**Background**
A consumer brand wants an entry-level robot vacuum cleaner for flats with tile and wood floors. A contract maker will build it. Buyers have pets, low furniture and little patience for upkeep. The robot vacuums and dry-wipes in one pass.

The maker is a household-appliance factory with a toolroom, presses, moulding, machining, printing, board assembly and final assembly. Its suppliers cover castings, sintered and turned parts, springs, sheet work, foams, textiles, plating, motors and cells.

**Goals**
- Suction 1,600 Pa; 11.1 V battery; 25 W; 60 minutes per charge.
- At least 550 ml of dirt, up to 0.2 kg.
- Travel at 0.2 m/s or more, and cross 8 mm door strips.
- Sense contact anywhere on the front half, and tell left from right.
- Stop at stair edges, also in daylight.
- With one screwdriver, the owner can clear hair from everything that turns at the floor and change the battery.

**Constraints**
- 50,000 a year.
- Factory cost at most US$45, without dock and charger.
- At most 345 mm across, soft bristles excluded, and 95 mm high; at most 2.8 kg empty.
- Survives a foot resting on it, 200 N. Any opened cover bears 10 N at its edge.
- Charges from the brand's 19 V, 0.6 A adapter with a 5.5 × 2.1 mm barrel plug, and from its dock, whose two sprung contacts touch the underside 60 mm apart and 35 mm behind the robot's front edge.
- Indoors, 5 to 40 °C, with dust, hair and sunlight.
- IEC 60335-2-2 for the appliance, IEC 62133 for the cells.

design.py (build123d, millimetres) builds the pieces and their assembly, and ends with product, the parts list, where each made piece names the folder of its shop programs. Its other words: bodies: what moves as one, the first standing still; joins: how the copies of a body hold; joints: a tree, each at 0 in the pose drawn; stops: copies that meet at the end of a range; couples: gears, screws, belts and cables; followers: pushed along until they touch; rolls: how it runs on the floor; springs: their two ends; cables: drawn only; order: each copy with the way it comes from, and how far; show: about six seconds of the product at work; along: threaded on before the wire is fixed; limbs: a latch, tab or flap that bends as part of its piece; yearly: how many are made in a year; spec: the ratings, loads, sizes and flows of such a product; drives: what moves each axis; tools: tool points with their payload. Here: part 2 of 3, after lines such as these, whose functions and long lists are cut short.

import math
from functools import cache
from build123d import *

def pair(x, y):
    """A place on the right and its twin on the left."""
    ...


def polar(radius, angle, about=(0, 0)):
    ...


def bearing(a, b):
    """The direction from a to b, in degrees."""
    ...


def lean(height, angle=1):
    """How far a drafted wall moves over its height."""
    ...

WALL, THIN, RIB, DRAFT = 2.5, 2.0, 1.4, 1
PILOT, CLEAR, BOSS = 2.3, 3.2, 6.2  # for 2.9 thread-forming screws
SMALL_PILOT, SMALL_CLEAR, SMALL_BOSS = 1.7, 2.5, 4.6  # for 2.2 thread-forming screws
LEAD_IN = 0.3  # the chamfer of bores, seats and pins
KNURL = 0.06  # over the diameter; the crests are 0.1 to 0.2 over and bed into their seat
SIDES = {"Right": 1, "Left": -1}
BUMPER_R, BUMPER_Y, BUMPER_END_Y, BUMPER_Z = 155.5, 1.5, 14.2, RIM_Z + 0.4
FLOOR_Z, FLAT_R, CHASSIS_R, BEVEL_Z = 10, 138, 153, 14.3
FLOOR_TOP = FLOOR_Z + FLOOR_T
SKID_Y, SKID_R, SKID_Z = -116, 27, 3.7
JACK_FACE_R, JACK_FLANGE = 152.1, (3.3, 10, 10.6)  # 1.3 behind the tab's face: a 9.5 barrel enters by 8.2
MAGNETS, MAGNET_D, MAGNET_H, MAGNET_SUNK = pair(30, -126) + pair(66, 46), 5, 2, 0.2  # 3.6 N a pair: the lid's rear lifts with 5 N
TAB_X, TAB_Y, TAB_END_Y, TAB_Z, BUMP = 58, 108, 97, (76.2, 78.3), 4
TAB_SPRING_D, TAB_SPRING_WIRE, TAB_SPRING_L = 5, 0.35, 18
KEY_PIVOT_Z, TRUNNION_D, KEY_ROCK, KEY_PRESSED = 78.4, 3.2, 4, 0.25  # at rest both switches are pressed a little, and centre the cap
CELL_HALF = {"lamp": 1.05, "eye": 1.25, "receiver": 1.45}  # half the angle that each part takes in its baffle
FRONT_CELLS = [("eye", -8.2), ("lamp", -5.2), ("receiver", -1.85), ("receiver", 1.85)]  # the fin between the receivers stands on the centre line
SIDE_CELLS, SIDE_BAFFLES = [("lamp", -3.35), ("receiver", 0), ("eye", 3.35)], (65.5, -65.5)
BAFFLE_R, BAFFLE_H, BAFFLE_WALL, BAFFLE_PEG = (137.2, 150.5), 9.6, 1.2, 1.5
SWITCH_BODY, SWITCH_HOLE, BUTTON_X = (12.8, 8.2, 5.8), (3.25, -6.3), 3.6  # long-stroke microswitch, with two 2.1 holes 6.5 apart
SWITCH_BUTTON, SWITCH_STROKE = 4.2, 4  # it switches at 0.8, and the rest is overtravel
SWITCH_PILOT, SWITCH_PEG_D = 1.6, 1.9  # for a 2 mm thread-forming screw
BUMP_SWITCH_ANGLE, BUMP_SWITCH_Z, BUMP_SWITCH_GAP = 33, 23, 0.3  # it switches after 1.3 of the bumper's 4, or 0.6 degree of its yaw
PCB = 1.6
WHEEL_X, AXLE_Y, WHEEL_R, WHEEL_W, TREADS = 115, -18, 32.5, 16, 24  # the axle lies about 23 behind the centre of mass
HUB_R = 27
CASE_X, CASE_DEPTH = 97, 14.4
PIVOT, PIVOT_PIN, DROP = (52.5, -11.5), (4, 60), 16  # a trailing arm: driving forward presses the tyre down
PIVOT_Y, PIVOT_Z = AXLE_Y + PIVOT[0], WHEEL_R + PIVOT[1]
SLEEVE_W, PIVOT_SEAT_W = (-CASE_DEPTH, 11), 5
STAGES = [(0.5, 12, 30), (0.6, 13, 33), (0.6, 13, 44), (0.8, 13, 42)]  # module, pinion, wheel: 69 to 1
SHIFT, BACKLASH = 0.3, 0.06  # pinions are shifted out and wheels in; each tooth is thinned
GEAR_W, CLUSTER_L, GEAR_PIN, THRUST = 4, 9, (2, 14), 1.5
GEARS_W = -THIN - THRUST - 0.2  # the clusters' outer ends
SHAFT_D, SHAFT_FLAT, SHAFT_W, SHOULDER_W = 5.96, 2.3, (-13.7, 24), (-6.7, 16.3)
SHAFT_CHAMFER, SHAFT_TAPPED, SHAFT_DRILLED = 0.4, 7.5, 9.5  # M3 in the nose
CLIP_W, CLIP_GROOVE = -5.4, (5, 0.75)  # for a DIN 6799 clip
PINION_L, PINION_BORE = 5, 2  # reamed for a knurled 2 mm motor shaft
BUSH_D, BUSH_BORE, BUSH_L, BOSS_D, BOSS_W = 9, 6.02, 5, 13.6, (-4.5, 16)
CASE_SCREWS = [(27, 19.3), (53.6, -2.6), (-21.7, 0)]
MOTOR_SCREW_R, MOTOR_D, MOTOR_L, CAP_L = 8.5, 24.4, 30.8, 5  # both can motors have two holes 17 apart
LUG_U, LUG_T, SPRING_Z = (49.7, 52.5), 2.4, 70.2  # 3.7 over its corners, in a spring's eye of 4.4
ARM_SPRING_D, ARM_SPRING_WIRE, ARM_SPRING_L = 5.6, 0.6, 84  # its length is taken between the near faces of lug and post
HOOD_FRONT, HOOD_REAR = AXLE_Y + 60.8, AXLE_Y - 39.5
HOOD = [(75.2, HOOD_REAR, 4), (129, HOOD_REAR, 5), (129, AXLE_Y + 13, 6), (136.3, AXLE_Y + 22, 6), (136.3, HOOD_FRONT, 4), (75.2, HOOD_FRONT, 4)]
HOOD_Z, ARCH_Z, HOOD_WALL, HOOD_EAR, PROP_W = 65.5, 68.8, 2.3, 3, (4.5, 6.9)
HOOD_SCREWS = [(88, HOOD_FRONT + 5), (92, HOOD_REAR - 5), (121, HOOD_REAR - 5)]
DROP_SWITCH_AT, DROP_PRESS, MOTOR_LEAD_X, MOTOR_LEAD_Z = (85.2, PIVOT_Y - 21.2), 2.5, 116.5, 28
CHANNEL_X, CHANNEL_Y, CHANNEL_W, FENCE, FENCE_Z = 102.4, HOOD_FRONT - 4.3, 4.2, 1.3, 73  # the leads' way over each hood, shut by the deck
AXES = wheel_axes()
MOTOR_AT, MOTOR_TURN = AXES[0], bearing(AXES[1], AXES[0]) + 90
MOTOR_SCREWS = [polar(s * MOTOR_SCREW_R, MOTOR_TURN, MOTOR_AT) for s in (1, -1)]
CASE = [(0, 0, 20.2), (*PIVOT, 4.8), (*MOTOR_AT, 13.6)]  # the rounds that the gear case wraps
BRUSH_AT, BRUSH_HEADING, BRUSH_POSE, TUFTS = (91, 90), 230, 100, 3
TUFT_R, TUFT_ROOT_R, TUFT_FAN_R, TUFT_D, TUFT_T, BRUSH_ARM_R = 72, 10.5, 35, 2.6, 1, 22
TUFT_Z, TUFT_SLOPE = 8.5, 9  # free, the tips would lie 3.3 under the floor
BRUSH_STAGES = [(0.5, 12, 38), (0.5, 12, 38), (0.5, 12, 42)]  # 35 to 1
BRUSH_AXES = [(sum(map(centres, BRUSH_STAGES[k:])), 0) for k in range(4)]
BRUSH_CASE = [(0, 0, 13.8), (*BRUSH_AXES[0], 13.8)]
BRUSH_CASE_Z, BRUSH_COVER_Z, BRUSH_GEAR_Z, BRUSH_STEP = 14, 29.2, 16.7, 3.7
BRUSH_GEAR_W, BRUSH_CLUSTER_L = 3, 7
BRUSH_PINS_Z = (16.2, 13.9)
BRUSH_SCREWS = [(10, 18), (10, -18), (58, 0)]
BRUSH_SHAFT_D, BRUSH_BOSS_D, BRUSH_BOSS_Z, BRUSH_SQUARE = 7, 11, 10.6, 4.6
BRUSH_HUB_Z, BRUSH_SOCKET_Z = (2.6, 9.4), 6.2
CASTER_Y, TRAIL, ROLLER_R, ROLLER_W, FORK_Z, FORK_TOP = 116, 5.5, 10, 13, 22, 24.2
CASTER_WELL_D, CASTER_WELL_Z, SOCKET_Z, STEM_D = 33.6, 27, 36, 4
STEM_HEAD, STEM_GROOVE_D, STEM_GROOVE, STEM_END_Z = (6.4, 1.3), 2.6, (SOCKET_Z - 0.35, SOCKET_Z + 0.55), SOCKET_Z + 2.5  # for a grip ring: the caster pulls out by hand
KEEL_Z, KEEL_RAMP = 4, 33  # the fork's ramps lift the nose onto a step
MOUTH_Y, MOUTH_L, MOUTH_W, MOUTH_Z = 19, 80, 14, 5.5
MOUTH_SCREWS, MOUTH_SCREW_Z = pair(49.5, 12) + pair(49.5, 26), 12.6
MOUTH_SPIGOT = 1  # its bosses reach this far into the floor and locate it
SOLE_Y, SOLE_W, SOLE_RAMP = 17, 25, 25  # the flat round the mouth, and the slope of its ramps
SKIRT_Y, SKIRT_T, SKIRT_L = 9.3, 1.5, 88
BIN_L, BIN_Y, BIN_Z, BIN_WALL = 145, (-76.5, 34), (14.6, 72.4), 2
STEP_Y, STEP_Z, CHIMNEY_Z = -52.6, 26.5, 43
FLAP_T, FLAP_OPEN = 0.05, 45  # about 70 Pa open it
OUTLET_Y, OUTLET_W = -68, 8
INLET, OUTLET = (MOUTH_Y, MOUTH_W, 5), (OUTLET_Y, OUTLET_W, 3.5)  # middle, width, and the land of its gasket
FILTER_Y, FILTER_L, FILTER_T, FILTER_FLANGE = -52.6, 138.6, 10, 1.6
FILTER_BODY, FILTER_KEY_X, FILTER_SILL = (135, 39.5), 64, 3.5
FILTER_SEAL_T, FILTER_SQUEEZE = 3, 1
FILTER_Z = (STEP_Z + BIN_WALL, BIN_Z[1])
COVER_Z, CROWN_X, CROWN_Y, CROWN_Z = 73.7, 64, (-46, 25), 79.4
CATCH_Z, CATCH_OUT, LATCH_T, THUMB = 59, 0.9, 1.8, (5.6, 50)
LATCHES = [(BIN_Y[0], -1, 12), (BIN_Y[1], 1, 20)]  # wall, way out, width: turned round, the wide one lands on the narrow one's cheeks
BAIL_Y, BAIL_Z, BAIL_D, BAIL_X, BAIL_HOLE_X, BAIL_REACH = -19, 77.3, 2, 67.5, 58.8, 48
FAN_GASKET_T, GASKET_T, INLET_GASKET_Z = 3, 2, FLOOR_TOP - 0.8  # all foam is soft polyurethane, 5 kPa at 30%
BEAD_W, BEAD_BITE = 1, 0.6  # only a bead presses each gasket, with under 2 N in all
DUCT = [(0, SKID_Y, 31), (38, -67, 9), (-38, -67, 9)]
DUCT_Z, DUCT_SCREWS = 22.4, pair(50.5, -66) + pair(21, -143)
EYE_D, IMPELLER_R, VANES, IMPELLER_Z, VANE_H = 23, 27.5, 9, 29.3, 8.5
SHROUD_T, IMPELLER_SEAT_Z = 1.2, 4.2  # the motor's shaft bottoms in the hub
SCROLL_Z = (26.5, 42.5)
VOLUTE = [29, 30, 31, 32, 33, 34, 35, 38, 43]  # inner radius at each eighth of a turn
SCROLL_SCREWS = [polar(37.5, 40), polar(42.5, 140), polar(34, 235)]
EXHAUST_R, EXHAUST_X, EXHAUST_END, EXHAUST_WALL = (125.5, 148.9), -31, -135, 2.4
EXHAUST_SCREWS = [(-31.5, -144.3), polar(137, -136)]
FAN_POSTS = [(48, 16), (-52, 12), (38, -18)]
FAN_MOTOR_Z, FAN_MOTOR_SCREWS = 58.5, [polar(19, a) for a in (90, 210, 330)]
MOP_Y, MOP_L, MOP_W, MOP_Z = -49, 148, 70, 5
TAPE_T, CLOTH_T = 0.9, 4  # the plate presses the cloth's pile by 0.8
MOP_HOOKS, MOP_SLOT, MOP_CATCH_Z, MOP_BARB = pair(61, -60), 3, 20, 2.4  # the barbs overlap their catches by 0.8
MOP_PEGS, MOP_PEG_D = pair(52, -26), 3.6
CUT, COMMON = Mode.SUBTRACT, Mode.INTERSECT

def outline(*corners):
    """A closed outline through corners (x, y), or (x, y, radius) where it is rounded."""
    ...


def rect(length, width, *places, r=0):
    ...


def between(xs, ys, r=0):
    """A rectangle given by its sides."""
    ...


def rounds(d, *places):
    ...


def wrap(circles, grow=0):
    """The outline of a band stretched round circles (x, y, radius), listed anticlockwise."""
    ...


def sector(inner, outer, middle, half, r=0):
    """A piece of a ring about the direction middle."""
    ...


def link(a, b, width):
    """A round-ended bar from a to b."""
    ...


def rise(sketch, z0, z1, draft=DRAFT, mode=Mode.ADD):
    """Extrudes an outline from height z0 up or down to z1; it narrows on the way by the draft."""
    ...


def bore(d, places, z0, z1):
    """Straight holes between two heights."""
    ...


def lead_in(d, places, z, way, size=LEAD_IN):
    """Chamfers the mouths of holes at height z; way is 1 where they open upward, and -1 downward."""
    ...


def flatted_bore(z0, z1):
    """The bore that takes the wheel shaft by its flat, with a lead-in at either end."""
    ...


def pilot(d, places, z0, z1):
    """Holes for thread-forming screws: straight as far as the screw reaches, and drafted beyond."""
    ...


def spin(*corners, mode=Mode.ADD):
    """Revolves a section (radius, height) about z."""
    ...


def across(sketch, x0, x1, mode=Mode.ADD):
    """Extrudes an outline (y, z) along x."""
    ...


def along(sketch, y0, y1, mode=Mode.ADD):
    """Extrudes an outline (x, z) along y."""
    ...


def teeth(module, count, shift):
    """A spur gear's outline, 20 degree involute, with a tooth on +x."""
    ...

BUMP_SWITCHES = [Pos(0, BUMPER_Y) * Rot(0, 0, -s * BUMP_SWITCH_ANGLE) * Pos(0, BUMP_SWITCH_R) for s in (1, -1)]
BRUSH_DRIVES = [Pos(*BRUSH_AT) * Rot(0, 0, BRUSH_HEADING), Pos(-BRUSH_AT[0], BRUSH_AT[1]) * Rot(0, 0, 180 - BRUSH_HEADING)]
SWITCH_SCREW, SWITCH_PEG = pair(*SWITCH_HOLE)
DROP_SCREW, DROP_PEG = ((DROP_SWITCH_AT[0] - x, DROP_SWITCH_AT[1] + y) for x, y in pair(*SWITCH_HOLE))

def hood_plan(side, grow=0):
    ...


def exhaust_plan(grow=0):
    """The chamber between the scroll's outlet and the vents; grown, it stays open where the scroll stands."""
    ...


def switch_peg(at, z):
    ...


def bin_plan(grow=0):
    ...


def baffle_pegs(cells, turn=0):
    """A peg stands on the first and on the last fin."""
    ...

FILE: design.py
def make_baffle(cells):
    """A black cell for each lamp, eye and receiver, open towards the window; the strip is its ceiling."""
    (first, start), (last, end), wall = cells[0], cells[-1], math.degrees(BAFFLE_WALL / BAFFLE_R[0])
    start, end = start - CELL_HALF[first] - wall, end + CELL_HALF[last] + wall
    with BuildPart() as baffle:
        rise(sector(*BAFFLE_R, 90 + (start + end) / 2, (end - start) / 2), 0, BAFFLE_H, 0.6)
        for kind, angle in cells:
            rise(sector(BAFFLE_R[0] + BAFFLE_WALL, BAFFLE_R[1] + 2, 90 + angle, CELL_HALF[kind]), BAFFLE_H, BAFFLE_WALL, 0.6, CUT)
        rise(rounds(BAFFLE_PEG, *baffle_pegs(cells)), BAFFLE_H, BAFFLE_H + PCB - 0.3)
        rise(rounds(BAFFLE_PEG - 0.05, *baffle_pegs(cells)), BAFFLE_H + PCB - 0.3, BAFFLE_H + PCB, 35)
    return baffle.part


def make_front_baffle():
    return make_baffle(FRONT_CELLS)


def make_side_baffle():
    return make_baffle(SIDE_CELLS)


# Wheel drives


def handed(side, plane=Plane.XY):
    """Turns the right-hand piece that is being built into the left-hand one."""
    if side < 0:
        mirror(about=plane, mode=Mode.REPLACE)


def swung(point, angle):
    """Where a point of the arm lies when the arm has dropped by an angle."""
    return polar(math.dist(PIVOT, point), bearing(PIVOT, point) + angle, PIVOT)


def make_gear_case(side=1):
    """The wheel's arm: it carries motor, gear pins, bushes, pivot pin and the spring's lug."""
    lug_top, rear, front = FENCE_Z - WHEEL_R, *LUG_U
    with BuildPart() as case:
        rise(wrap(CASE), -THIN, -CASE_DEPTH)
        rise(wrap(CASE, -THIN + 0.2), -CASE_DEPTH, -THIN, mode=CUT)
        rise(wrap(CASE), -THIN, 0, 0)
        with BuildSketch(mode=Mode.PRIVATE) as lug:
            add(outline((front, 24), (front, lug_top, 0.8), (rear, lug_top, 0.8), (rear, 33.5), (rear - 5, 28.5)))
            add(rounds(2 * ARM_SPRING_WIRE, (front, SPRING_Z - WHEEL_R)), mode=CUT)  # the notch for the spring's eye
            add(wrap(CASE, -1), mode=CUT)
        rise(lug.sketch, 0, -LUG_T, 0)
        rise(rounds(SMALL_BOSS + 0.5, *CASE_SCREWS), 0, -CASE_DEPTH)
        rise(rounds(5, *AXES[1:4]), -THIN, -THIN - THRUST, 3)
        for w in SLEEVE_W:
            rise(rounds(8.4, PIVOT), -THIN / 2, w)
        for w in BOSS_W:
            rise(rounds(BOSS_D), -THIN / 2, w)
        rise(rounds(BUSH_D - 1.2), BOSS_W[1], BOSS_W[0], mode=CUT)
        bore(BUSH_D - 0.08, [(0, 0)], BOSS_W[0], BOSS_W[0] + BUSH_L)  # each bush is shut in between its shoulder and the clip or hub
        bore(BUSH_D - 0.08, [(0, 0)], BOSS_W[1], BOSS_W[1] - BUSH_L)
        rise(rounds(PIVOT_PIN[0] + 0.6, PIVOT), SLEEVE_W[0], PIVOT_SEAT_W, 0.6, CUT)
        bore(PIVOT_PIN[0], [PIVOT], PIVOT_SEAT_W, SLEEVE_W[1])
        bore(GEAR_PIN[0] + 0.02, AXES[1:4], -THIN - THRUST, -1.1)
        for w, way in zip(BOSS_W, (-1, 1)):
            lead_in(BUSH_D - 0.08, [(0, 0)], w, way, 0.5)
        lead_in(PIVOT_PIN[0], [PIVOT], SLEEVE_W[1], 1)
        lead_in(GEAR_PIN[0] + 0.02, AXES[1:4], -THIN - THRUST, -1)
        pilot(SMALL_PILOT, CASE_SCREWS, -CASE_DEPTH, -THIN)
        bore(6.5, [MOTOR_AT], -THIN, 0)
        bore(CLEAR, MOTOR_SCREWS, -THIN, 0)
        handed(side)
    return case.part


def make_gear_cover(side=1):
    """Closes the case on a lap; its finger works the drop switch."""
    inside, outside = -CASE_DEPTH, -CASE_DEPTH - THIN
    press, top = DROP_SWITCH_AT[1] - AXLE_Y + SWITCH_BUTTON - DROP_PRESS, HOOD_Z - WHEEL_R + 4
    finger = [swung(p, -DROP) for p in ((press, 20), (press + 8, 20), (press + 5, top), (press, top))]
    with BuildPart() as cover:
        rise(wrap(CASE, -THIN + 0.1), inside, inside + 1)
        rise(wrap(CASE, -THIN - 1), inside + 1, inside, mode=CUT)
        bore(SMALL_BOSS + 1, CASE_SCREWS[1:], inside, inside + 1)
        bore(11.4, [PIVOT], inside, inside + 1)
        with BuildSketch(mode=Mode.PRIVATE) as plate:
            add(wrap(CASE, -0.2))
            add(rounds(SMALL_BOSS + 0.6, *CASE_SCREWS))
            add(outline(*finger))
        rise(plate.sketch, outside, inside, 0)
        rise(rounds(5, *AXES[1:4]), inside, inside + THRUST, 3)
        rise(rounds(8, PIVOT), outside, outside - 2.8, 2)
        bore(GEAR_PIN[0] + 0.02, AXES[1:4], inside + THRUST, outside + 1.1)
        bore(PIVOT_PIN[0] + 0.1, [PIVOT], outside - 3, inside)
        lead_in(GEAR_PIN[0] + 0.02, AXES[1:4], inside + THRUST, 1, 0.5)
        lead_in(PIVOT_PIN[0] + 0.1, [PIVOT], inside, 1, 0.6)
        bore(SMALL_CLEAR, CASE_SCREWS, outside, inside)
        handed(side)
    return cover.part


def hood_form(share):
    """The right hood's outside; with a share of the wall, what lies that far inside it."""
    wall = THIN * share
    with BuildPart() as form:
        rise(hood_plan(1, -HOOD_WALL * share), PIVOT_Z - (share > 0), HOOD_Z - wall)
        rise(rect(WHEEL_W + 6.8 - 2 * wall, 42 - 2 * wall, (WHEEL_X, AXLE_Y), r=5 - wall), HOOD_Z - wall - 0.5, ARCH_Z - wall, 3)
    return form.part


def lead_notch():
    """The motor's cable leaves the hood close to the pivot."""
    with BuildPart() as notch:
        rise(rect(6, 8, (MOTOR_LEAD_X, HOOD_FRONT - 1)), PIVOT_Z - 1, MOTOR_LEAD_Z + 3, 3)
    return notch.part


SPRING_X, SPRING_Y = CASE_X - LUG_T / 2, (AXLE_Y + LUG_U[0] - ARM_SPRING_L, AXLE_Y + LUG_U[0])


def channel_fences():
    """Along the hood's front edge, and from there back beside the spring."""
    (near_x, far_x), (near_y, far_y) = ((middle - (CHANNEL_W + FENCE) / 2, middle + (CHANNEL_W + FENCE) / 2) for middle in (CHANNEL_X, CHANNEL_Y))
    start, end, rear, corner = HOOD[0][0] + 5, MOTOR_LEAD_X - 5.5, HOOD_REAR + 2, 2.1
    runs = [[(start, near_y), (near_x - corner, near_y), (near_x, near_y - corner), (near_x, rear)], [(end, near_y), (far_x, near_y), (far_x, rear)], [(start, far_y), (end, far_y)]]
    with BuildSketch() as plan:
        for run in runs:
            with BuildLine():
                Polyline(*run)
                offset(amount=FENCE / 2, kind=Kind.INTERSECTION)
            make_face()
    return plan.sketch


def make_wheel_hood(side=1):
    """Keeps dirt in the wheel well and holds the pivot pin down; a prop over the axle takes the robot's weight, and the end of a slot stops the drop."""
    (post_y, lug_y), front, cover_x = SPRING_Y, AXLE_Y + LUG_U[1] + 0.3, CASE_X - CASE_DEPTH - THIN / 2
    stop = PIVOT_Y + (lug_y - PIVOT_Y) / math.cos(math.radians(DROP)) - lean(HOOD_Z - 0.6 - PIVOT_Z, DROP)
    with BuildPart() as hood:
        add(hood_form(0))
        for x, y in HOOD_SCREWS:
            rise(link((x, y), (x, y - math.copysign(4, y)), BOSS + 1.4), PIVOT_Z, PIVOT_Z + HOOD_EAR, 3)
        add(hood_form(1), mode=CUT)
        rise(between([CASE_X + w for w in PROP_W], (HOOD_REAR + 1.5, AXLE_Y + 12)), HOOD_Z - 1, WHEEL_R + BOSS_D / 2 - 0.09, 0.6)
        rise(rect(LUG_T, 2.8, (SPRING_X, post_y - 1.4), r=0.8), HOOD_Z - 0.1, FENCE_Z)  # the post for the spring's eye; the deck keeps it on
        rise(channel_fences(), HOOD_Z - 0.1, FENCE_Z, 0.6)
        switch_peg(DROP_PEG, HOOD_Z)
        rise(rounds(SMALL_BOSS, DROP_SCREW), HOOD_Z - 1, HOOD_Z - 4.3)
        pilot(SWITCH_PILOT, [DROP_SCREW], HOOD_Z, HOOD_Z - 4.3)
        with BuildSketch(mode=Mode.PRIVATE) as slots:
            add(between((SPRING_X - 1.8, SPRING_X + 1.8), (stop, front)))
            add(between((cover_x - 1.6, cover_x + 1.6), (DROP_SWITCH_AT[1] + 0.6, front)))
        rise(slots.sketch, HOOD_Z + 1, HOOD_Z - THIN - 0.01, 0, CUT)
        rise(between((SPRING_X - 1.8, SPRING_X + 1.8), (stop - 22, stop)), HOOD_Z + 1, HOOD_Z - 0.6, 0, CUT)  # room for the spring at full drop
        add(lead_notch(), mode=CUT)
        bore(CLEAR, HOOD_SCREWS, PIVOT_Z, PIVOT_Z + HOOD_EAR)
        across(rounds(PIVOT_PIN[0] + 0.2, (PIVOT_Y, PIVOT_Z)), 70, 140, CUT)
        handed(side, Plane.YZ)
    return hood.part


def make_pinion():
    with BuildPart() as pinion:
        rise(teeth(*STAGES[0][:2], SHIFT), 0, PINION_L, 0)
        bore(PINION_BORE, [(0, 0)], 0, PINION_L)
        lead_in(PINION_BORE, [(0, 0)], PINION_L, 1)
    return pinion.part


def make_cluster(driven, driving, width=GEAR_W, length=CLUSTER_L):
    """The wheel of one stage and the pinion of the next, in one moulding."""
    with BuildPart() as cluster:
        rise(teeth(driven[0], driven[2], -SHIFT), 0, width, 0)
        rise(teeth(*driving[:2], SHIFT), width, length, 0)
        rim = driven[0] * (driven[2] / 2 - 1.6) - 1.5
        spin((3, 0), (3.2, width / 3), (rim - 0.2, width / 3), (rim, 0), mode=CUT)
        bore(GEAR_PIN[0] + 0.15, [(0, 0)], 0, length)
        for z, way in ((0, -1), (length, 1)):
            lead_in(GEAR_PIN[0] + 0.15, [(0, 0)], z, way)
    return cluster.part


def make_first_cluster():
    return make_cluster(*STAGES[0:2])


def make_second_cluster():
    return make_cluster(*STAGES[1:3])


def make_third_cluster():
    return make_cluster(*STAGES[2:4])


def make_output_gear():
    module, _, count = STAGES[3]
    with BuildPart() as gear:
        rise(teeth(module, count, -SHIFT), 0, GEAR_W, 0)
        for z, way in ((0, 1), (GEAR_W, -1)):
            spin((5.5, z), (5.7, z + 0.9 * way), (13.3, z + 0.9 * way), (13.5, z), mode=CUT)
        rise(rounds(10.6), 0, -1.4, 3)
        rise(rounds(10.6), GEAR_W, GEAR_W + 2, 3)
        flatted_bore(-1.4, GEAR_W + 2)
    return gear.part


def make_wheel_shaft():
    (tail, nose), r, edge = SHAFT_W, SHAFT_D / 2, SHAFT_CHAMFER
    root, groove_end, tapped_to, drilled_to = CLIP_GROOVE[0] / 2, CLIP_W + CLIP_GROOVE[1], nose - SHAFT_TAPPED, nose - SHAFT_DRILLED
    with BuildPart() as shaft:
        spin((0, tail), (r - edge, tail), (r, tail + edge), (r, CLIP_W), (root, CLIP_W), (root, groove_end), (r, groove_end), (r, nose - edge), (r - edge, nose),
             (1.5, nose), (1.5, tapped_to), (1.25, tapped_to), (1.25, drilled_to), (0, drilled_to - 0.75))
        for shoulder, end in zip(SHOULDER_W, SHAFT_W):
            rise(between((-r, r), (SHAFT_FLAT, r + 1)), shoulder, end, 0, CUT)
    return shaft.part


def make_bush():
    inner, outer, land = BUSH_BORE / 2, BUSH_D / 2, 0.15  # the lands spare the punches a feather edge
    end = [(outer, LEAD_IN), (outer - land, LEAD_IN), (outer - land - LEAD_IN, 0), (inner + land + LEAD_IN, 0), (inner + land, LEAD_IN), (inner, LEAD_IN)]
    with BuildPart() as bush:
        spin(*end, *[(r, BUSH_L - z) for r, z in end[::-1]])
    return bush.part


HUB_FACE = SHAFT_W[1] - 0.1 - (WHEEL_X - CASE_X)  # the washer is clamped on the shaft's nose, not on the plastic
HUB_RIM = [(HUB_R - 0.2, -WHEEL_W / 2), (HUB_R, -1.2), (HUB_R + 1, -1), (HUB_R + 1.1, 0), (HUB_R + 1, 1), (HUB_R, 1.2), (HUB_R - 0.2, WHEEL_W / 2)]


def make_wheel_hub():
    web, inner = HUB_FACE - WALL, HUB_R - 2.2
    with BuildPart() as hub:
        spin(*HUB_RIM, (inner + 0.1, WHEEL_W / 2), (inner, HUB_FACE), (0, HUB_FACE), (0, web), (inner, web), (inner + 0.25, -WHEEL_W / 2))
        rise(rounds(11), web, SHOULDER_W[1] - (WHEEL_X - CASE_X))
        with PolarLocations(0, 6):
            rise(between((5, inner + 1), (-0.8, 0.8)), web + 0.1, -1)
        flatted_bore(SHOULDER_W[1] - (WHEEL_X - CASE_X), HUB_FACE)
    return hub.part


def make_tyre():
    base, pitch = WHEEL_R - 1.8, 360 / TREADS
    with BuildPart() as tyre:
        spin(*HUB_RIM, (base - 0.3, WHEEL_W / 2), (base, 0), (base - 0.3, -WHEEL_W / 2))
        for way, start in ((1, 0), (-1, pitch / 2)):  # two staggered rows of blocks
            with PolarLocations(0, TREADS, start):
                rise(sector(base - 0.8, WHEEL_R, 0, 0.32 * pitch), 0, way * (WHEEL_W / 2 - 0.4), 1.5)
    return tyre.part


def coil(outer, wire, length):
    with BuildPart() as spring:
        spin((outer / 2 - wire, 0), (outer / 2, 0), (outer / 2, length), (outer / 2 - wire, length))
    return spring.part


def make_arm_spring():
    return coil(ARM_SPRING_D, ARM_SPRING_WIRE, ARM_SPRING_L)


def make_bumper_spring():
    return coil(TAB_SPRING_D, TAB_SPRING_WIRE, TAB_SPRING_L)


# Side brushes


def brush_level(k):
    """The underside of the gear on axis k."""
    return BRUSH_GEAR_Z + (3 - k) * BRUSH_STEP


def make_brush_case():
    floor = BRUSH_CASE_Z + THIN
    with BuildPart() as case:
        rise(wrap(BRUSH_CASE), BRUSH_CASE_Z, BRUSH_COVER_Z)
        rise(wrap(BRUSH_CASE, -1.7), BRUSH_COVER_Z, floor, mode=CUT)
        for k in (1, 2):
            thrust = brush_level(k) + BRUSH_GEAR_W - BRUSH_CLUSTER_L - 0.2
            rise(rounds(4.6, BRUSH_AXES[k]), floor - 0.1, thrust, 2)
            lead_in(GEAR_PIN[0] + 0.02, [BRUSH_AXES[k]], thrust, 1)
        rise(rounds(5, BRUSH_AXES[2]), BRUSH_CASE_Z, BRUSH_CASE_Z - 1.3, 3)
        rise(rounds(BRUSH_BOSS_D), BRUSH_CASE_Z, BRUSH_BOSS_Z)
        rise(rounds(BRUSH_BOSS_D - 1), floor - 0.1, BRUSH_GEAR_Z - 0.1, 3)
        rise(rounds(BRUSH_SHAFT_D + 0.2), BRUSH_GEAR_Z, BRUSH_BOSS_Z - 1, 0.6, CUT)
        for axis, z in zip(BRUSH_AXES[1:3], BRUSH_PINS_Z):
            bore(GEAR_PIN[0] + 0.02, [axis], BRUSH_COVER_Z, z)
        lead_in(BRUSH_SHAFT_D + 0.2, [(0, 0)], BRUSH_GEAR_Z - 0.1, 1)
    return case.part


def make_brush_cover():
    motor = BRUSH_AXES[0]
    with BuildPart() as cover:
        rise(wrap(BRUSH_CASE, -1.8), 0, -1.2)
        rise(wrap(BRUSH_CASE, -2.9), -1.2, 0, mode=CUT)
        bore(6.4, [(motor[0], s * MOTOR_SCREW_R) for s in (1, -1)], 0, -1.2)
        with BuildSketch(mode=Mode.PRIVATE) as plate:
            add(wrap(BRUSH_CASE))
            for screw in BRUSH_SCREWS:
                add(link(screw, (min(screw[0], motor[0]), 0), 7))
        rise(plate.sketch, 0, THIN, 0)
        for k, z in zip((1, 2), BRUSH_PINS_Z):
            thrust = brush_level(k) + BRUSH_GEAR_W + 0.2 - BRUSH_COVER_Z
            rise(rounds(4.6, BRUSH_AXES[k]), 0, thrust, 2)
            lead_in(GEAR_PIN[0] + 0.02, [BRUSH_AXES[k]], thrust, -1)
            bore(GEAR_PIN[0] + 0.02, [BRUSH_AXES[k]], -10, z + GEAR_PIN[1] + 0.1 - BRUSH_COVER_Z)
        bore(3.7, [(0, 0)], 0, THIN)
        lead_in(3.7, [(0, 0)], 0, -1)
        bore(6.5, [motor], 0, THIN)
        bore(2.7, [(motor[0], s * MOTOR_SCREW_R) for s in (1, -1)], 0, THIN)
        bore(SMALL_CLEAR, BRUSH_SCREWS, 0, THIN)
    return cover.part


def make_brush_cluster():
    return make_cluster(*BRUSH_STAGES[:2], BRUSH_GEAR_W, BRUSH_CLUSTER_L)


def make_brush_gear():
    """The last wheel with its shaft; the square drives the brush."""
    module, _, count = BRUSH_STAGES[2]
    top = BRUSH_GEAR_Z + BRUSH_GEAR_W
    with BuildPart() as gear:
        rise(teeth(module, count, -SHIFT), BRUSH_GEAR_Z, top, 0)
        rise(rounds(BRUSH_SHAFT_D), BRUSH_GEAR_Z, BRUSH_HUB_Z[1] + 0.1, 0.6)
        rise(rect(BRUSH_SQUARE, BRUSH_SQUARE, r=0.6), BRUSH_HUB_Z[1] + 0.1, BRUSH_SOCKET_Z, 0.6)
        rise(rounds(3.75), top, BRUSH_COVER_Z + THIN, 0.6)
        pilot(SMALL_PILOT, [(0, 0)], BRUSH_SOCKET_Z, top)
    return gear.part


def tuft_places():
    """Each tuft's axis is its own x."""
    return [Rot(0, 0, 360 * k / TUFTS) * Pos(0, 0, TUFT_Z) * Rot(0, TUFT_SLOPE, 0) for k in range(TUFTS)]


def make_brush_hub():
    """Its cone rides over an edge, and its soft arms fold back from what they catch."""
    (low, top), rim = BRUSH_HUB_Z, TUFT_ROOT_R - 0.5
    with BuildPart() as hub:
        spin((0, low), (4.6, low), (rim, TUFT_Z - lean(rim, TUFT_SLOPE)), (rim - 0.2, top), (0, top))
        with Locations(*tuft_places()):
            across(rounds(TUFT_D + 2), 5, BRUSH_ARM_R + 1)
            across(rounds(TUFT_D), TUFT_ROOT_R, BRUSH_ARM_R + 2, CUT)
        rise(rounds(2 * BRUSH_ARM_R), low, top, 0, COMMON)
        rise(rect(BRUSH_SQUARE + 0.1, BRUSH_SQUARE + 0.1, r=0.6), top, BRUSH_SOCKET_Z, 0.6, CUT)
        rise(rounds(5), low, BRUSH_SOCKET_Z - 1.2, 3, CUT)
        bore(SMALL_CLEAR, [(0, 0)], low, top)
    return hub.part


def make_tuft(free=False):
    """A bundle of nylon bristles that fans out beyond its arm: straight as it is moulded in, or bent up by the floor."""
    length, height = TUFT_R - TUFT_FAN_R, TUFT_Z - TUFT_FAN_R * math.sin(math.radians(TUFT_SLOPE)) - TUFT_T / 2
    bend = 0 if free else TUFT_SLOPE - math.degrees(math.asin(height / length))
    with BuildPart() as tuft:
        across(rounds(TUFT_D), TUFT_ROOT_R, TUFT_FAN_R + 1)
        with Locations(Pos(TUFT_FAN_R, 0) * Rot(0, -bend, 0)):
            for k in range(-3, 4):
                rise(outline((0, 0.25 * k - 0.3), (length, 1.9 * k - 0.7), (length, 1.9 * k + 0.7), (0, 0.25 * k + 0.3)), -TUFT_T / 2, TUFT_T / 2, 0)
    return tuft.part

def make_felt_seal():
    with BuildPart() as felt:
        rise(rounds(BRUSH_SHAFT_D + 6.2), 0, 0.5, 0)
        bore(BRUSH_SHAFT_D - 0.1, [(0, 0)], 0, 0.5)
    return felt.part


# Caster, about its stem


def make_caster_fork():
    """Two cheeks carry the roller; they and a keel between them end in a ramp."""
    heel = ROLLER_R - TRAIL + 0.3
    with BuildPart() as fork:
        rise(rounds(CASTER_WELL_D - 3), FORK_TOP, FORK_Z, 2)
        rise(rounds(STEM_D + 4.4), FORK_TOP, CASTER_WELL_Z, 2)
        with BuildPart():
            for s in (1, -1):
                rise(between((s * (ROLLER_W / 2 + 0.1), s * (ROLLER_W / 2 + 3.4)), (-12, 11.4)), FORK_Z, KEEL_Z - 1)
            rise(between((-1.2, 1.2), (heel + 0.3, 14.6)), FORK_Z, KEEL_Z - 1, 0.6)
            across(outline((-11.2, FORK_Z), (-9.5, KEEL_Z, 3), (heel, KEEL_Z), polar(20, KEEL_RAMP, (heel, KEEL_Z)), (20, FORK_Z)), -20, 20, COMMON)
        rise(sector(12.8, 14.8, 90, 52), FORK_Z, FLOOR_Z + 1)  # a shield ahead of the roller
        bore(STEM_D - 0.04, [(0, 0)], FORK_Z, CASTER_WELL_Z)  # the head of the stem carries the fork
        lead_in(STEM_D - 0.04, [(0, 0)], FORK_Z, -1)
        across(rounds(GEAR_PIN[0], (-TRAIL, ROLLER_R)), -12, 12, CUT)
    return fork.part


def make_caster_roller():
    half = ROLLER_W / 2
    with BuildPart() as roller:
        with BuildSketch(Plane.XZ):
            with BuildLine():
                tread = ThreePointArc((ROLLER_R - 1.2, -half + 0.4), (ROLLER_R, 0), (ROLLER_R - 1.2, half - 0.4))
                side = [(7.2, half - 0.4), (7, 1.1), (3, 1.1), (2.8, half), (1.08, half)]
                Polyline(tread @ 1, *side, *[(r, -z) for r, z in side[::-1]], tread @ 0)
            make_face()
        revolve(axis=Axis.Z)
    return roller.part


def make_caster_stem():
    r, root, (low, high) = STEM_D / 2, STEM_GROOVE_D / 2, STEM_GROOVE
    head_r, head_z = STEM_HEAD[0] / 2, FORK_Z - STEM_HEAD[1]
    with BuildPart() as stem:
        spin((0, head_z), (head_r, head_z, 0.3), (head_r, FORK_Z), (r, FORK_Z), (r, low), (root, low), (root, high), (r, high), (r, STEM_END_Z - 0.3), (r - 0.3, STEM_END_Z), (0, STEM_END_Z))
    return stem.part


# Air way


def make_mouth_frame():
    floor = MOUTH_Z + BIN_WALL
    with BuildPart() as frame:
        for wall, mode in ((0, Mode.ADD), (BIN_WALL, CUT)):  # ramps ahead and behind ride over a threshold
            heel, toe = ((SOLE_Y + way * (SOLE_W / 2 - lean(wall, SOLE_RAMP / 2)), MOUTH_Z + wall) for way in (-1, 1))
            with BuildPart(mode=mode):
                rise(rect(121 - 2 * wall, 41 - 2 * wall, (0, SOLE_Y), r=7 - wall), FLOOR_Z, MOUTH_Z + wall, 25)
                across(outline(heel, toe, polar(20, SOLE_RAMP, toe), polar(20, 180 - SOLE_RAMP, heel)), -70, 70, COMMON)
        rise(rect(MOUTH_L + 3.8, MOUTH_W + 3.8, (0, MOUTH_Y), r=2.5), floor - 0.1, FLOOR_Z)
        rise(rect(SKIRT_L, RIB, (0, SKIRT_Y - SKIRT_T / 2 - 0.05 - RIB / 2)), floor - 0.1, FLOOR_Z)
        rise(rounds(SMALL_BOSS, *MOUTH_SCREWS), floor - 0.1, FLOOR_Z + MOUTH_SPIGOT)
        rise(rect(MOUTH_L + 0.6, MOUTH_W + 0.6, (0, MOUTH_Y), r=2.3), MOUTH_Z, FLOOR_Z, 3, CUT)
        rise(rect(SKIRT_L + 0.2, SKIRT_T + 0.1, (0, SKIRT_Y)), MOUTH_Z, floor, 0, CUT)
        pilot(SMALL_PILOT, MOUTH_SCREWS, FLOOR_Z + MOUTH_SPIGOT, MOUTH_Z)
    return frame.part


def make_skirt():
    """The rubber blade behind the mouth; its shoulders hang in the frame."""
    half, shoulder = SKIRT_L / 2, MOUTH_Z + BIN_WALL
    with BuildPart() as skirt:
        rise(outline((-half, 0.5), (half, 0.5), (half, shoulder), (half + 2.5, shoulder), (half + 2.5, FLOOR_Z), (-half - 2.5, FLOOR_Z), (-half - 2.5, shoulder), (-half, shoulder)), 0, SKIRT_T, 0)
    return skirt.part


def gasket_plan(y, width, land):
    return rect(MOUTH_L + 2 * land, width + 2 * land, (0, y), r=2 + land)


def gasket(y, width, land):
    with BuildPart() as foam:
        rise(gasket_plan(y, width, land), 0, GASKET_T, 0)
        rise(gasket_plan(y, width, 0), 0, GASKET_T, 0, CUT)
    return foam.part


def make_inlet_gasket():
    return gasket(*INLET)


def make_outlet_gasket():
    return gasket(*OUTLET)


def make_fan_gasket():
    with BuildPart() as foam:
        rise(rounds(EYE_D + 12), 0, FAN_GASKET_T, 0)
        bore(EYE_D + 1, [(0, 0)], 0, FAN_GASKET_T)
    return foam.part


@cache
def bin_form(wall):
    """The bin's outside, or with a wall its inside: the floor steps up over the duct, and a chimney rises from the mouth."""
    with BuildPart() as form:
        rise(bin_plan(-wall), BIN_Z[1] + 0.1 * bool(wall), BIN_Z[0] + wall)
        rise(between((-90, 90), (-90, STEP_Y + 0.3 + wall)), BIN_Z[0] - 1, STEP_Z + wall, 1, CUT)
        rise(rect(MOUTH_L + 0.4 + 2 * wall, MOUTH_W + 2.4 + 2 * wall, (0, MOUTH_Y), r=2 + wall), BIN_Z[0] - 1, CHIMNEY_Z - BIN_WALL + wall, 1, CUT)
    return form.part


def make_bin():
    floor, top = FILTER_Z
    with BuildPart() as tub:
        for y, reach in ((FILTER_Y + 1.1, 6), (FILTER_Y - FILTER_T - 1.1, 10)):  # guides and sills for the filter; only the front guides let its keys pass
            rise(rect(reach, 2, *pair((BIN_L - reach) / 2, y)), floor - 0.1, top, 0.6)
            rise(rect(BIN_L - 10, 1.6, (0, y)), floor - 0.1, floor + FILTER_SILL, 0.6)
        add(bin_form(BIN_WALL / 2), mode=COMMON)
        with BuildPart():
            add(bin_form(0))
            for y, way, width in LATCHES:  # catches for the cover, between cheeks
                rise(between((-width / 2, width / 2), (y - way, y + way * CATCH_OUT)), top, CATCH_Z, 0.6)
                rise(rect(RIB, 3.6, *pair(width / 2 + 3.4, y + way * 0.8)), top, CATCH_Z + 2)
            for (y, width, land), root, seat in ((INLET, BIN_Z[0], INLET_GASKET_Z), (OUTLET, STEP_Z, DUCT_Z + THIN)):  # sealing beads
                rise(gasket_plan(y, width, (land + BEAD_W) / 2) - gasket_plan(y, width, (land - BEAD_W) / 2), root, seat + GASKET_T - BEAD_BITE, 3)
            add(bin_form(BIN_WALL), mode=CUT)
        rise(between((-MOUTH_L / 2 + 1, MOUTH_L / 2 - 1), (MOUTH_Y - 7, MOUTH_Y + 3.5), 1), CHIMNEY_Z - 3, CHIMNEY_Z + 1, 0, CUT)
        rise(rect(MOUTH_L, OUTLET_W - 0.6, (0, OUTLET_Y - 0.3), r=2), STEP_Z - 1, floor + 0.01, 0, CUT)
    return tub.part


def make_flap():
    with BuildPart() as flap:
        rise(rect(MOUTH_L + 2.6, MOUTH_W + 4.6, r=3), 0, FLAP_T, 0)
    return flap.part


def crown(wall):
    """The raised middle of the bin's cover."""
    with BuildPart() as form:
        rise(between((-CROWN_X + wall, CROWN_X - wall), (CROWN_Y[0] + wall, CROWN_Y[1] - wall), 8 - wall), COVER_Z + 1 - wall, CROWN_Z - wall, 4)
    return form.part


def latch_windows():
    with BuildPart() as windows:
        for y, way, width in LATCHES:
            rise(between((-width / 2 + 0.7, width / 2 - 0.7), (y - 0.2 * way, y + way * (CATCH_OUT + 0.5))), COVER_Z + THIN, CATCH_Z - 0.1, 0.6)
    return windows.part


def rear_latch(*section):
    """A section (distance from the arm's inner face, height) over the drafted width of the rear latch."""
    y, way, width = LATCHES[0]
    with BuildPart() as form:
        across(outline(*[(y + way * (CATCH_OUT + 0.1 + out), z) for out, z in section]), -width, width)
        rise(rect(width + 4.8, 40, (0, y)), COVER_Z, THUMB[1] - 2, 0.6, COMMON)
    return form.part


def make_bin_cover():
    ledge = COVER_Z + THIN
    with BuildPart() as cover:
        rise(bin_plan(), COVER_Z, ledge, 2)
        for y, way, width in LATCHES:  # latches: an arm, and a barb under a window
            back, foot, sides = y + way * (CATCH_OUT + 0.1), CATCH_Z - 2.6, (-width / 2 - 2.4, width / 2 + 2.4)
            rise(between(sides, (y - way, back + way * LATCH_T)), COVER_Z, ledge, 0)
            if way > 0:
                rise(between(sides, (back, back + LATCH_T)), COVER_Z, foot, 0.6)
            else:  # the rear one flares out into a tab for the thumb
                add(rear_latch((0, COVER_Z), (0.2, foot), (THUMB[0] - 1.4, THUMB[1] - 0.8), THUMB, (LATCH_T + 0.2, foot + 0.5), (LATCH_T, COVER_Z)))
            across(outline((back + 0.4 * way, CATCH_Z - 0.1), (back - 0.8 * way, CATCH_Z - 0.1), (back - 0.8 * way, CATCH_Z - 0.6), (back + 0.4 * way, foot)), 1 - width / 2, width / 2 - 1)
        add(latch_windows(), mode=CUT)
        add(crown(0))
        add(crown(THIN), mode=CUT)
        rise(rect(6, 5, *pair(CROWN_X - 3.6, BAIL_Y), r=1), CROWN_Z - 1, COVER_Z + 1)  # bearings of the handle
        rise(rect(4, 3, *[(x, BAIL_Y + way * BAIL_REACH) for x in (-40, 40) for way in (1, -1)], r=1), ledge, BAIL_Z - BAIL_D / 2)  # its rests
        for side in SIDES.values():
            across(rounds(BAIL_D + 0.2, (BAIL_Y, BAIL_Z)), side * BAIL_HOLE_X, side * (CROWN_X + 1), CUT)
    return cover.part


BAIL_BEND, BAIL_END_X = 2, CROWN_X - 4.5


def make_bin_handle():
    corners = [(BAIL_END_X, 0), (BAIL_X, 0), (BAIL_X, BAIL_REACH), (-BAIL_X, BAIL_REACH), (-BAIL_X, 0), (-BAIL_END_X, 0)]
    with BuildPart() as handle:
        with BuildLine():
            FilletPolyline(*corners, radius=BAIL_BEND + BAIL_D / 2)
        with BuildSketch(Plane.YZ.offset(BAIL_END_X)):
            Circle(BAIL_D / 2)
        sweep()
    return handle.part


def make_bin_seal():
    """A foam ring for the rim."""
    with BuildPart() as seal:
        with BuildSketch():
            add(bin_plan(-0.4))
            add(bin_plan(-3.9), mode=CUT)
        extrude(amount=2)
    return seal.part


FILTER_H = FILTER_Z[1] - FILTER_Z[0]


def make_filter_frame():
    """A box for the pleats behind a flange; two keys on the flange let it in only one way round and one way up."""
    length, height = FILTER_BODY
    with BuildPart() as frame:
        rise(rect(FILTER_L, FILTER_H, r=1.5), 0, FILTER_FLANGE, 0.6)
        rise(rect(length, height, r=1.5), FILTER_FLANGE, FILTER_T, 0.6)
        rise(rect(length - 3, height - 3, r=1), FILTER_T, FILTER_FLANGE, 0.6, CUT)
        with BuildSketch():
            with GridLocations(31, 0, 4, 1):
                RectangleRounded(28, height - 6, 2)
        extrude(amount=2, mode=CUT)
        rise(rect(RIB, FILTER_H - FILTER_SILL - 1, *pair(FILTER_KEY_X, FILTER_SILL / 2)), 0, -2.5, 2)
    return frame.part


def make_filter_seal():
    """A foam ring round the frame: the bin's walls, floor and cover all squeeze it, and it keeps the filter in when the bin is tipped."""
    top, wall, over = FILTER_H / 2, BIN_L / 2 - BIN_WALL + FILTER_SQUEEZE, COVER_Z - BIN_Z[1] + FILTER_SQUEEZE
    half = [(wall - lean(FILTER_H), -top - FILTER_SQUEEZE), (wall, top), (wall - 2.3, top), (wall - 2.3, top + over)]
    with BuildPart() as seal:
        rise(outline(*half, *[(-x, y) for x, y in half[::-1]]), 0, FILTER_SEAL_T, 0)
        rise(rect(*FILTER_BODY, r=1.5), 0, FILTER_SEAL_T, 0, CUT)
    return seal.part


def make_filter_mesh():
    with BuildPart() as mesh:
        rise(rect(*[size - 3.4 for size in FILTER_BODY], r=1), 0, 0.5, 0)
    return mesh.part


def make_exhaust_cover():
    with BuildPart() as cover:
        with BuildSketch():
            add(exhaust_plan(EXHAUST_WALL - 0.2))
            add(rounds(SMALL_BOSS + 0.6, *EXHAUST_SCREWS))
            add(rounds(SMALL_CLEAR, *EXHAUST_SCREWS), mode=CUT)
        extrude(amount=THIN)
    return cover.part


def make_duct_cover():
    with BuildPart() as cover:
        rise(wrap(DUCT, -THIN + 0.1), 0, -1.2)
        rise(wrap(DUCT, -THIN - 1.1), -1.2, 0, mode=CUT)
        with BuildSketch():
            add(wrap(DUCT))
            for x, y in DUCT_SCREWS:
                add(link((x, y), (0.8 * x, y), 6))
            add(rounds(SMALL_CLEAR, *DUCT_SCREWS), mode=CUT)
            add(rect(MOUTH_L, OUTLET_W, (0, OUTLET_Y), r=2), mode=CUT)
            add(rounds(EYE_D + 1, (0, SKID_Y)), mode=CUT)
        extrude(amount=THIN)
    return cover.part


def volute(grow, mouth=0):
    """The scroll's plan: a spiral that widens anticlockwise from the tongue to the outlet."""
    spiral = [polar(r + grow, 180 + 45 * k) for k, r in enumerate(VOLUTE)]
    lip = -14 - mouth
    with BuildSketch() as plan:
        with BuildLine():
            for k in (2, 4, 6):
                ThreePointArc(*spiral[k:k + 3])
            if grow:
                Polyline(spiral[-1], (spiral[-1][0], lip), polar(VOLUTE[0] + grow, 180 + 27))
                ThreePointArc(polar(VOLUTE[0] + grow, 180 + 27), *spiral[1:3])
            else:
                Polyline(spiral[-1], (spiral[-1][0], lip), (spiral[0][0] - THIN, lip), (spiral[0][0] - THIN, -3), (spiral[0][0], -3))
                ThreePointArc((spiral[0][0], -3), *spiral[1:3])
        make_face()
    return plan.sketch


def make_scroll():
    low, top = SCROLL_Z
    floor = low + THIN
    with BuildPart() as scroll:
        rise(volute(THIN), floor, top, 0.7)
        rise(rounds(SMALL_BOSS + 0.5, *SCROLL_SCREWS), floor, top)
        rise(volute(0, 4), top, floor, 0.7, CUT)
        with BuildSketch(Plane.XY.offset(low)):
            add(volute(THIN))
            add(rounds(SMALL_BOSS + 0.5, *SCROLL_SCREWS))
            for post in FAN_POSTS:  # forked ears for the grommets
                add(link(post, (post[0] / 2, post[1] / 2), 11))
                add(rounds(6.4, post), mode=CUT)
                add(link(post, (post[0] * 1.2, post[1] * 1.2), 5.2), mode=CUT)
            Circle(EYE_D / 2, mode=CUT)
        extrude(amount=THIN)
        pilot(SMALL_PILOT, SCROLL_SCREWS, top, floor)
    return scroll.part


def make_scroll_cover():
    top = FAN_MOTOR_Z - SCROLL_Z[1]
    with BuildPart() as cover:
        with BuildSketch():
            add(volute(THIN))
            add(rounds(SMALL_BOSS + 1.4, *SCROLL_SCREWS))
            add(rounds(SMALL_CLEAR, *SCROLL_SCREWS), mode=CUT)
            Circle(2.2, mode=CUT)
        extrude(amount=THIN)
        rise(rounds(SMALL_BOSS + 0.6, *FAN_MOTOR_SCREWS), THIN, top)
        pilot(SMALL_PILOT, FAN_MOTOR_SCREWS, top, THIN)
    return cover.part


def make_impeller():
    """Back plate, hub and backward-curved vanes; the shroud is welded on their free edges."""
    # The fan is balanced on its motor to G6.3, by drilling the back plate
    with BuildPart() as impeller:
        spin((0, VANE_H + 1.5), (IMPELLER_R, VANE_H + 1.5), (IMPELLER_R, VANE_H), (3.8, VANE_H, 2), (3.2, 3), (0, 3))
        with BuildSketch(mode=Mode.PRIVATE) as vane:
            with BuildLine() as camber:
                ThreePointArc(polar(EYE_D / 2 + 2.4, 0), polar(20.5, -33), polar(IMPELLER_R - 0.9, -58))
            SlotArc(camber.line.edge(), 1.4)
        with PolarLocations(0, VANES):
            rise(vane.sketch, VANE_H, 0)
        bore(3, [(0, 0)], IMPELLER_SEAT_Z, VANE_H + 2)  # pressed on a knurled 3 mm motor shaft
        lead_in(3, [(0, 0)], VANE_H + 1.5, 1)
    return impeller.part


def make_impeller_shroud():
    """Its spigot fits inside the vanes' inner ends with 0.03, and centres it for the weld."""
    eye, spigot = EYE_D / 2, EYE_D / 2 + 1.82
    with BuildPart() as shroud:
        spin((eye, 0), (IMPELLER_R, 0), (IMPELLER_R, SHROUD_T), (spigot, SHROUD_T), (spigot - 0.02, SHROUD_T + 0.7), (spigot - LEAD_IN, SHROUD_T + 1), (eye + 0.4, SHROUD_T + 1))
    return shroud.part


def hook_windows():
    with BuildPart() as windows:
        for x, y in MOP_HOOKS:
            s = math.copysign(1, x)
            section = [(1.1, MOP_Z), (MOP_BARB + 0.55, MOP_Z), (MOP_BARB + 0.35, MOP_CATCH_Z + 0.85), (MOP_BARB, MOP_CATCH_Z + 0.85), (1.25, MOP_CATCH_Z - 0.3)]
            along(outline(*[(x + out * s, z) for out, z in section]), y - 4, y + 4)
    return windows.part


def make_mop_plate():
    top = MOP_Z + WALL
    with BuildPart() as plate:
        rise(rect(MOP_L - 6, MOP_W - 6, (0, MOP_Y), r=9), top, FLOOR_Z)
        rise(rect(MOP_L - 8.6, MOP_W - 8.6, (0, MOP_Y), r=7.7), FLOOR_Z, top, mode=CUT)
        rise(rect(RIB, MOP_W - 7, (0, MOP_Y), *pair(36, MOP_Y)), top, FLOOR_Z - 0.2)
        rise(rect(MOP_L, MOP_W, (0, MOP_Y), r=12), MOP_Z, top, 2)
        for x, y in MOP_HOOKS:  # snap hooks, each with a window under its barb; the barbs slope both ways, and about 10 N pull each one out
            s, barb = math.copysign(1, x), [(1, -0.4), (MOP_BARB, -0.4), (MOP_BARB, 1.25), (1, 3.6)]
            rise(between((x - 0.2 * s, x + 1.45 * s), (y - 4, y + 4)), top, MOP_CATCH_Z + 3.6, 0.6)
            along(outline(*[(x + out * s, MOP_CATCH_Z + z) for out, z in barb]), y - 3.5, y + 3.5)
        add(hook_windows(), mode=CUT)
        with Locations(*MOP_PEGS):  # they keep the plate from sliding off either hook
            spin((0, top), (MOP_PEG_D / 2 + 0.03, top), (MOP_PEG_D / 2 - 0.03, FLOOR_TOP - 0.6), (MOP_PEG_D / 2 - 0.6, FLOOR_TOP), (0, FLOOR_TOP))
    return plate.part


def make_mop_cloth():
    with BuildPart() as cloth:
        rise(rect(MOP_L + 2, MOP_W + 2, r=13), 0, CLOTH_T, 0)
    return cloth.part


# Bought parts


def tapping_screw(d, length):
    """Pan-head thread-forming screw."""
    with BuildPart() as screw:
        spin((0, -length), (0.1 * d, -length), (d / 2, 0.8 * d - length), (d / 2, 0), (0.95 * d, 0), (0.95 * d, 0.48 * d), (0.62 * d, 0.83 * d), (0, 0.83 * d))
        cross_recess(d, 0.83 * d)
    return screw.part


def machine_screw(d, length, head, height):
    """ISO 7045 pan-head screw."""
    with BuildPart() as screw:
        spin((0, -length), (0.38 * d, -length), (d / 2, 0.12 * d - length), (d / 2, 0), (head / 2, 0), (head / 2, 0.45 * height), (0.29 * head, height), (0, height))
        cross_recess(d, height)
    return screw.part


def cross_recess(d, top):
    with PolarLocations(0, 2, angular_range=180):
        rise(rect(d, 0.2 * d), top, top - 0.35 * d, 0, CUT)


def dowel(d, length):
    with BuildPart() as pin:
        rise(rounds(d), 0, length, 0)
        chamfer(pin.edges().filter_by(GeomType.CIRCLE), max(LEAD_IN, 0.1 * d))
    return pin.part


def knurled_pin(d, length, band=None):
    """Knurled in its middle, or between the two heights of band."""
    with BuildPart() as pin:
        add(dowel(d, length))
        rise(rounds(d + KNURL), *(band or (length / 2 - 2.5, length / 2 + 2.5)), 0)
    return pin.part


def washer(inner, outer, thick):
    with BuildPart() as ring:
        rise(rounds(outer), 0, thick, 0)
        bore(inner, [(0, 0)], 0, thick)
    return ring.part


def e_clip(groove, outer, thick):
    """DIN 6799, open towards +x."""
    with BuildPart() as clip:
        rise(rounds(outer), 0, thick, 0)
        bore(groove, [(0, 0)], 0, thick)
        rise(between((0, outer), (-0.3 * groove, 0.3 * groove)), 0, thick, 0, CUT)
    return clip.part


def grip_ring(inner, wire):
    """A split ring of round spring wire, about z = 0."""
    with BuildPart() as ring:
        with BuildSketch(Plane.XZ):
            with Locations(((inner + wire) / 2, 0)):
                Circle(wire / 2)
        revolve(axis=Axis.Z, revolution_arc=290)
    return ring.part


def magnet():
    with BuildPart() as disc:
        rise(rounds(MAGNET_D), 0, MAGNET_H, 0)
        chamfer(disc.edges().filter_by(GeomType.CIRCLE), 0.15)
    return disc.part


def can_motor(d, length, thread, encoder=False):
    """A brushed motor's can: its face is z = 0 and its body lies above."""
    with BuildPart() as can:
        spin((1.05, -1.5), (3.2, -1.5), (3.2, 0), (d / 2, 0, 1), (d / 2, length, 0.5), (1.05, length))
        bore(d - 4, [(0, 0)], 4.5, length - 2.5)
        bore(thread, pair(MOTOR_SCREW_R, 0), 0, 4)
        if encoder:  # a dust cap shuts the tail, the Hall board and the magnet disc in; the leads leave by a grommet
            spin((1.05, length), (d / 2 - 0.5, length), (d / 2 - 0.5, length + CAP_L, 1), (0, length + CAP_L), (0, length + CAP_L - 0.8), (d / 2 - 1.3, length + CAP_L - 0.8),
                 (d / 2 - 1.3, length + 1.2), (1.05, length + 1.2))
            along(rounds(3.6, (0, length + CAP_L / 2)), d / 2 - 1, d / 2 + 1)
        else:
            rise(rect(0.6, 2.4, *pair(d / 2 - 4, 0)), length, length + 2.5, 0)
    return can.part


def can_rotor(d, length, nose, encoder=False):
    with BuildPart() as rotor:
        rise(rounds(PINION_BORE), -nose, length + 3.7 * encoder, 0)  # the pinion is pressed on flush with its nose
        rise(rounds(PINION_BORE + KNURL), 0.5 - nose, PINION_L - 1 - nose, 0)
        rise(rounds(d - 5), 5, length - 3, 0)
        if encoder:
            rise(rounds(9), length + 1.7, length + 3.7, 0)
    return rotor.part


def fan_stator():
    """Driver plate, bearing tube and windings of the brushless motor; the plate's underside is z = 0."""
    with BuildPart() as stator:
        spin((1.55, -11), (4, -11), (4, -9.5), (11, -9.5), (11, -3), (4, -3), (4, 0), (22.5, 0), (22.5, 1.6), (4.5, 1.6), (4.5, 3.5), (1.55, 3.5))
        rise(rect(10, 4.5, (-12, 9)), 1.6, 6, 0)
        rise(rect(6, 6, (10, 6)), 1.6, 2.8, 0)
        bore(SMALL_CLEAR, FAN_MOTOR_SCREWS, 0, 2)
    return stator.part


def fan_rotor():
    nose = IMPELLER_Z + SHROUD_T + IMPELLER_SEAT_Z - FAN_MOTOR_Z
    with BuildPart() as rotor:
        spin((0, nose), (1.5, nose), (1.5, -13), (14, -13, 1), (14, -1.5), (11.4, -1.5), (11.4, -11.3), (1.5, -11.3), (1.5, 3.5), (0, 3.5))
        rise(rounds(3 + KNURL), nose + 0.5, nose + 5.3, 0)
    return rotor.part


def grommet():
    with BuildPart() as ring:
        spin((2.3, 0), (4.5, 0), (4.5, 2), (3.2, 2), (3.2, 4), (4.5, 4), (4.5, 5.8), (2.3, 5.8))
    return ring.part


def microswitch():
    """It lies on its side, with its button's face on y = 0."""
    length, depth, thick = SWITCH_BODY
    with BuildPart() as body:
        rise(between((-length / 2, length / 2), (-depth, 0), 0.4), 0, thick, 0)
        rise(rect(0.6, 3, (0, -depth - 1.3), *pair(5.08, -depth - 1.3)), 2.2, 3.6, 0)
        bore(2.1, [SWITCH_SCREW, SWITCH_PEG], 0, thick)
        along(rounds(2.5, (BUTTON_X, thick / 2)), -SWITCH_STROKE - 0.8, 0, CUT)
    return body.part


def microswitch_button():
    with BuildPart() as button:
        along(rounds(2.4, (BUTTON_X, SWITCH_BODY[2] / 2)), -0.8, SWITCH_BUTTON)
        fillet(button.edges().sort_by(Axis.Y)[-1], 1)
    return button.part


def key_switch():
    with BuildPart() as body:
        rise(rect(6, 6, r=0.3), 0, 3.5, 0)
        bore(3.6, [(0, 0)], 0.5, 3.5)
    return body.part


def key_button():
    with BuildPart() as button:
        rise(rounds(3.5), 2 - KEY_PRESSED, 5 - KEY_PRESSED, 0)
    return button.part


def rocker_switch():
    with BuildPart() as switch:
        rise(rect(21, 15), 0, 2, 0)
        rise(rect(19, 12.7), 0, -11, 0)
        for s in (1, -1):  # snap arms
            along(outline((s * 7.8, -1), (s * 10, -1), (s * 10, -9.5), (s * 7.8, -9.5)), -3, 3, CUT)
            along(outline((s * 8.8, -9.5), (s * 9.5, -9.5), (s * 9.5, -5), (s * 10.1, -1.65), (s * 8.8, -1.65)), -2.5, 2.5)
        rise(rect(0.8, 4.8, *pair(3.5, 0)), -11, -17.1, 0)
        along(outline((-8.3, 2), (8.3, 2), (8.3, 5.1), (0, 3.6), (-8.3, 3.1)), -5, 5)
    return switch.part


def dc_jack():
    """Socket for a 5.5 x 2.1 barrel plug; its face is x = 0."""
    depth, width, height = JACK_FLANGE
    with BuildPart() as jack:
        across(rect(width, height), -depth, 0)
        across(rounds(8), -10.5, -depth)
        across(rect(0.5, 2.4, *pair(2, 0)), -12.5, -10.5)
        across(rounds(6.2), -9.3, 0, CUT)
        across(rounds(2), -9.3, -1.5)
    return jack.part


def battery_pack():
    """Three 18650 cells and their protection board in one sleeve."""
    with BuildPart() as pack:
        with BuildSketch(Plane.YZ):
            with Locations((0, 10)):
                RectangleRounded(56, 20, 9)
        extrude(amount=34, both=True)
        fillet(pack.edges().group_by(Axis.X)[0] + pack.edges().group_by(Axis.X)[-1], 1.5)
    return pack.part


def hepa_pack():
    """Pleated paper in a foam border."""
    length, height, depth, pleats = FILTER_BODY[0] - 3.2, FILTER_BODY[1] - 3.2, FILTER_T - 2.2, 26
    zigzag = [((k / (2 * pleats) - 0.5) * (length - 4), 0.1 + (depth - 1.2) * (k % 2)) for k in range(2 * pleats + 1)]
    with BuildPart() as pack:  # the border is 3.5 wide; drawn as the frame squeezes it to 2.5
        rise(rect(length, height, r=1), 0, depth, 0)
        rise(rect(length - 5, height - 5), 0, depth, 0, CUT)
        along(outline(*zigzag, *[(x, z + 1) for x, z in zigzag[::-1]]), -height / 2 + 2, height / 2 - 2)
    return pack.part


def tape():
    with BuildPart() as strip:
        rise(rect(MOP_L - 36, 50), 0, TAPE_T, 0)
    return strip.part


# Placing

DOWN = Rot(180, 0, 0)
TO_X = Rot(0, 90, 0)
TO_Y = Rot(-90, 0, 0)
CASTER = Pos(0, CASTER_Y)
BUMPER = Pos(0, BUMPER_Y)
FILTER = Pos(0, FILTER_Y, sum(FILTER_Z) / 2) * Rot(90, 0, 0)
BRUSH_TURNS = [s * (BRUSH_POSE - BRUSH_HEADING) for s in SIDES.values()]


def on_arm(side, at=(0, 0), w=0, turn=0, flip=False):
    """A place on the right or left arm; flip turns a piece to point inward."""
    return arm(side) * Pos(*at, side * w) * Rot(0, 0, turn) * Rot(180 * (flip != (side < 0)), 0, 0)


def arm(side):
    return Location(Plane((side * CASE_X, AXLE_Y, WHEEL_R), x_dir=(0, 1, 0), z_dir=(1, 0, 0)))


def on_arms(at=(0, 0), w=0, turn=0, flip=False):
    return [on_arm(side, at, w, turn, flip) for side in SIDES.values()]


def meshed(axes, stages, last=0):
    """How each gear of a train is turned so that its teeth lie in its neighbour's gaps."""
    turns = [last]
    for k in reversed(range(len(stages))):
        way, (_, pinion, wheel) = bearing(axes[k + 1], axes[k]), stages[k]
        turns.insert(0, way + 180 - 180 / pinion - (turns[0] - way) * wheel / pinion)
    return turns


def on_brushes(k, z, flip=False):
    """The places of the gear on axis k in both brush drives."""
    return [drive * Pos(*BRUSH_AXES[k], z) * Rot(0, 0, meshed(BRUSH_AXES, BRUSH_STAGES, turn)[k]) * Rot(180 * flip, 0, 0) for drive, turn in zip(BRUSH_DRIVES, BRUSH_TURNS)]


def spots(places, z, turn=Rot()):
    return [Pos(x, y, z) * turn for x, y in places]


def point(place, *local):
    return [round(v, 3) for v in (place * Pos(*local)).position]


TURNS = meshed(AXES, STAGES)
PINION_W, BRUSH_PINION_Z = GEARS_W + 0.5 - PINION_L, brush_level(1) - 0.5
RIGHT_DROP = Pos(*DROP_SWITCH_AT, HOOD_Z + SWITCH_BODY[2]) * Rot(0, 180, 0)
LEFT_DROP = Pos(-DROP_SWITCH_AT[0], DROP_SWITCH_AT[1], HOOD_Z)
SWITCHES = [RIGHT_DROP, LEFT_DROP] + [place * Pos(0, 0, BUMP_SWITCH_Z) for place in BUMP_SWITCHES]
SWITCH_SCREWS = spots(pair(*DROP_SCREW), HOOD_Z + SWITCH_BODY[2]) + [p * Pos(*SWITCH_SCREW, SWITCH_BODY[2]) for p in SWITCHES[2:]]
BRUSH_MOTORS = [drive * Pos(*BRUSH_AXES[0], BRUSH_COVER_Z + THIN) * Rot(0, 0, 90) for drive in BRUSH_DRIVES]
TAB_SPRING_AT = (TAB_END_Y - TAB_SPRING_L, sum(TAB_Z) / 2)

if __name__ == "__main__":
    screw, small_screw, long_screw, switch_screw = tapping_screw(2.9, 9.5), tapping_screw(2.2, 6.5), tapping_screw(2.2, 9.5), tapping_screw(2, 10)
    motor_screw, brush_motor_screw = machine_screw(3, 5, 5.6, 2.4), machine_screw(2.5, 5, 5, 2.1)
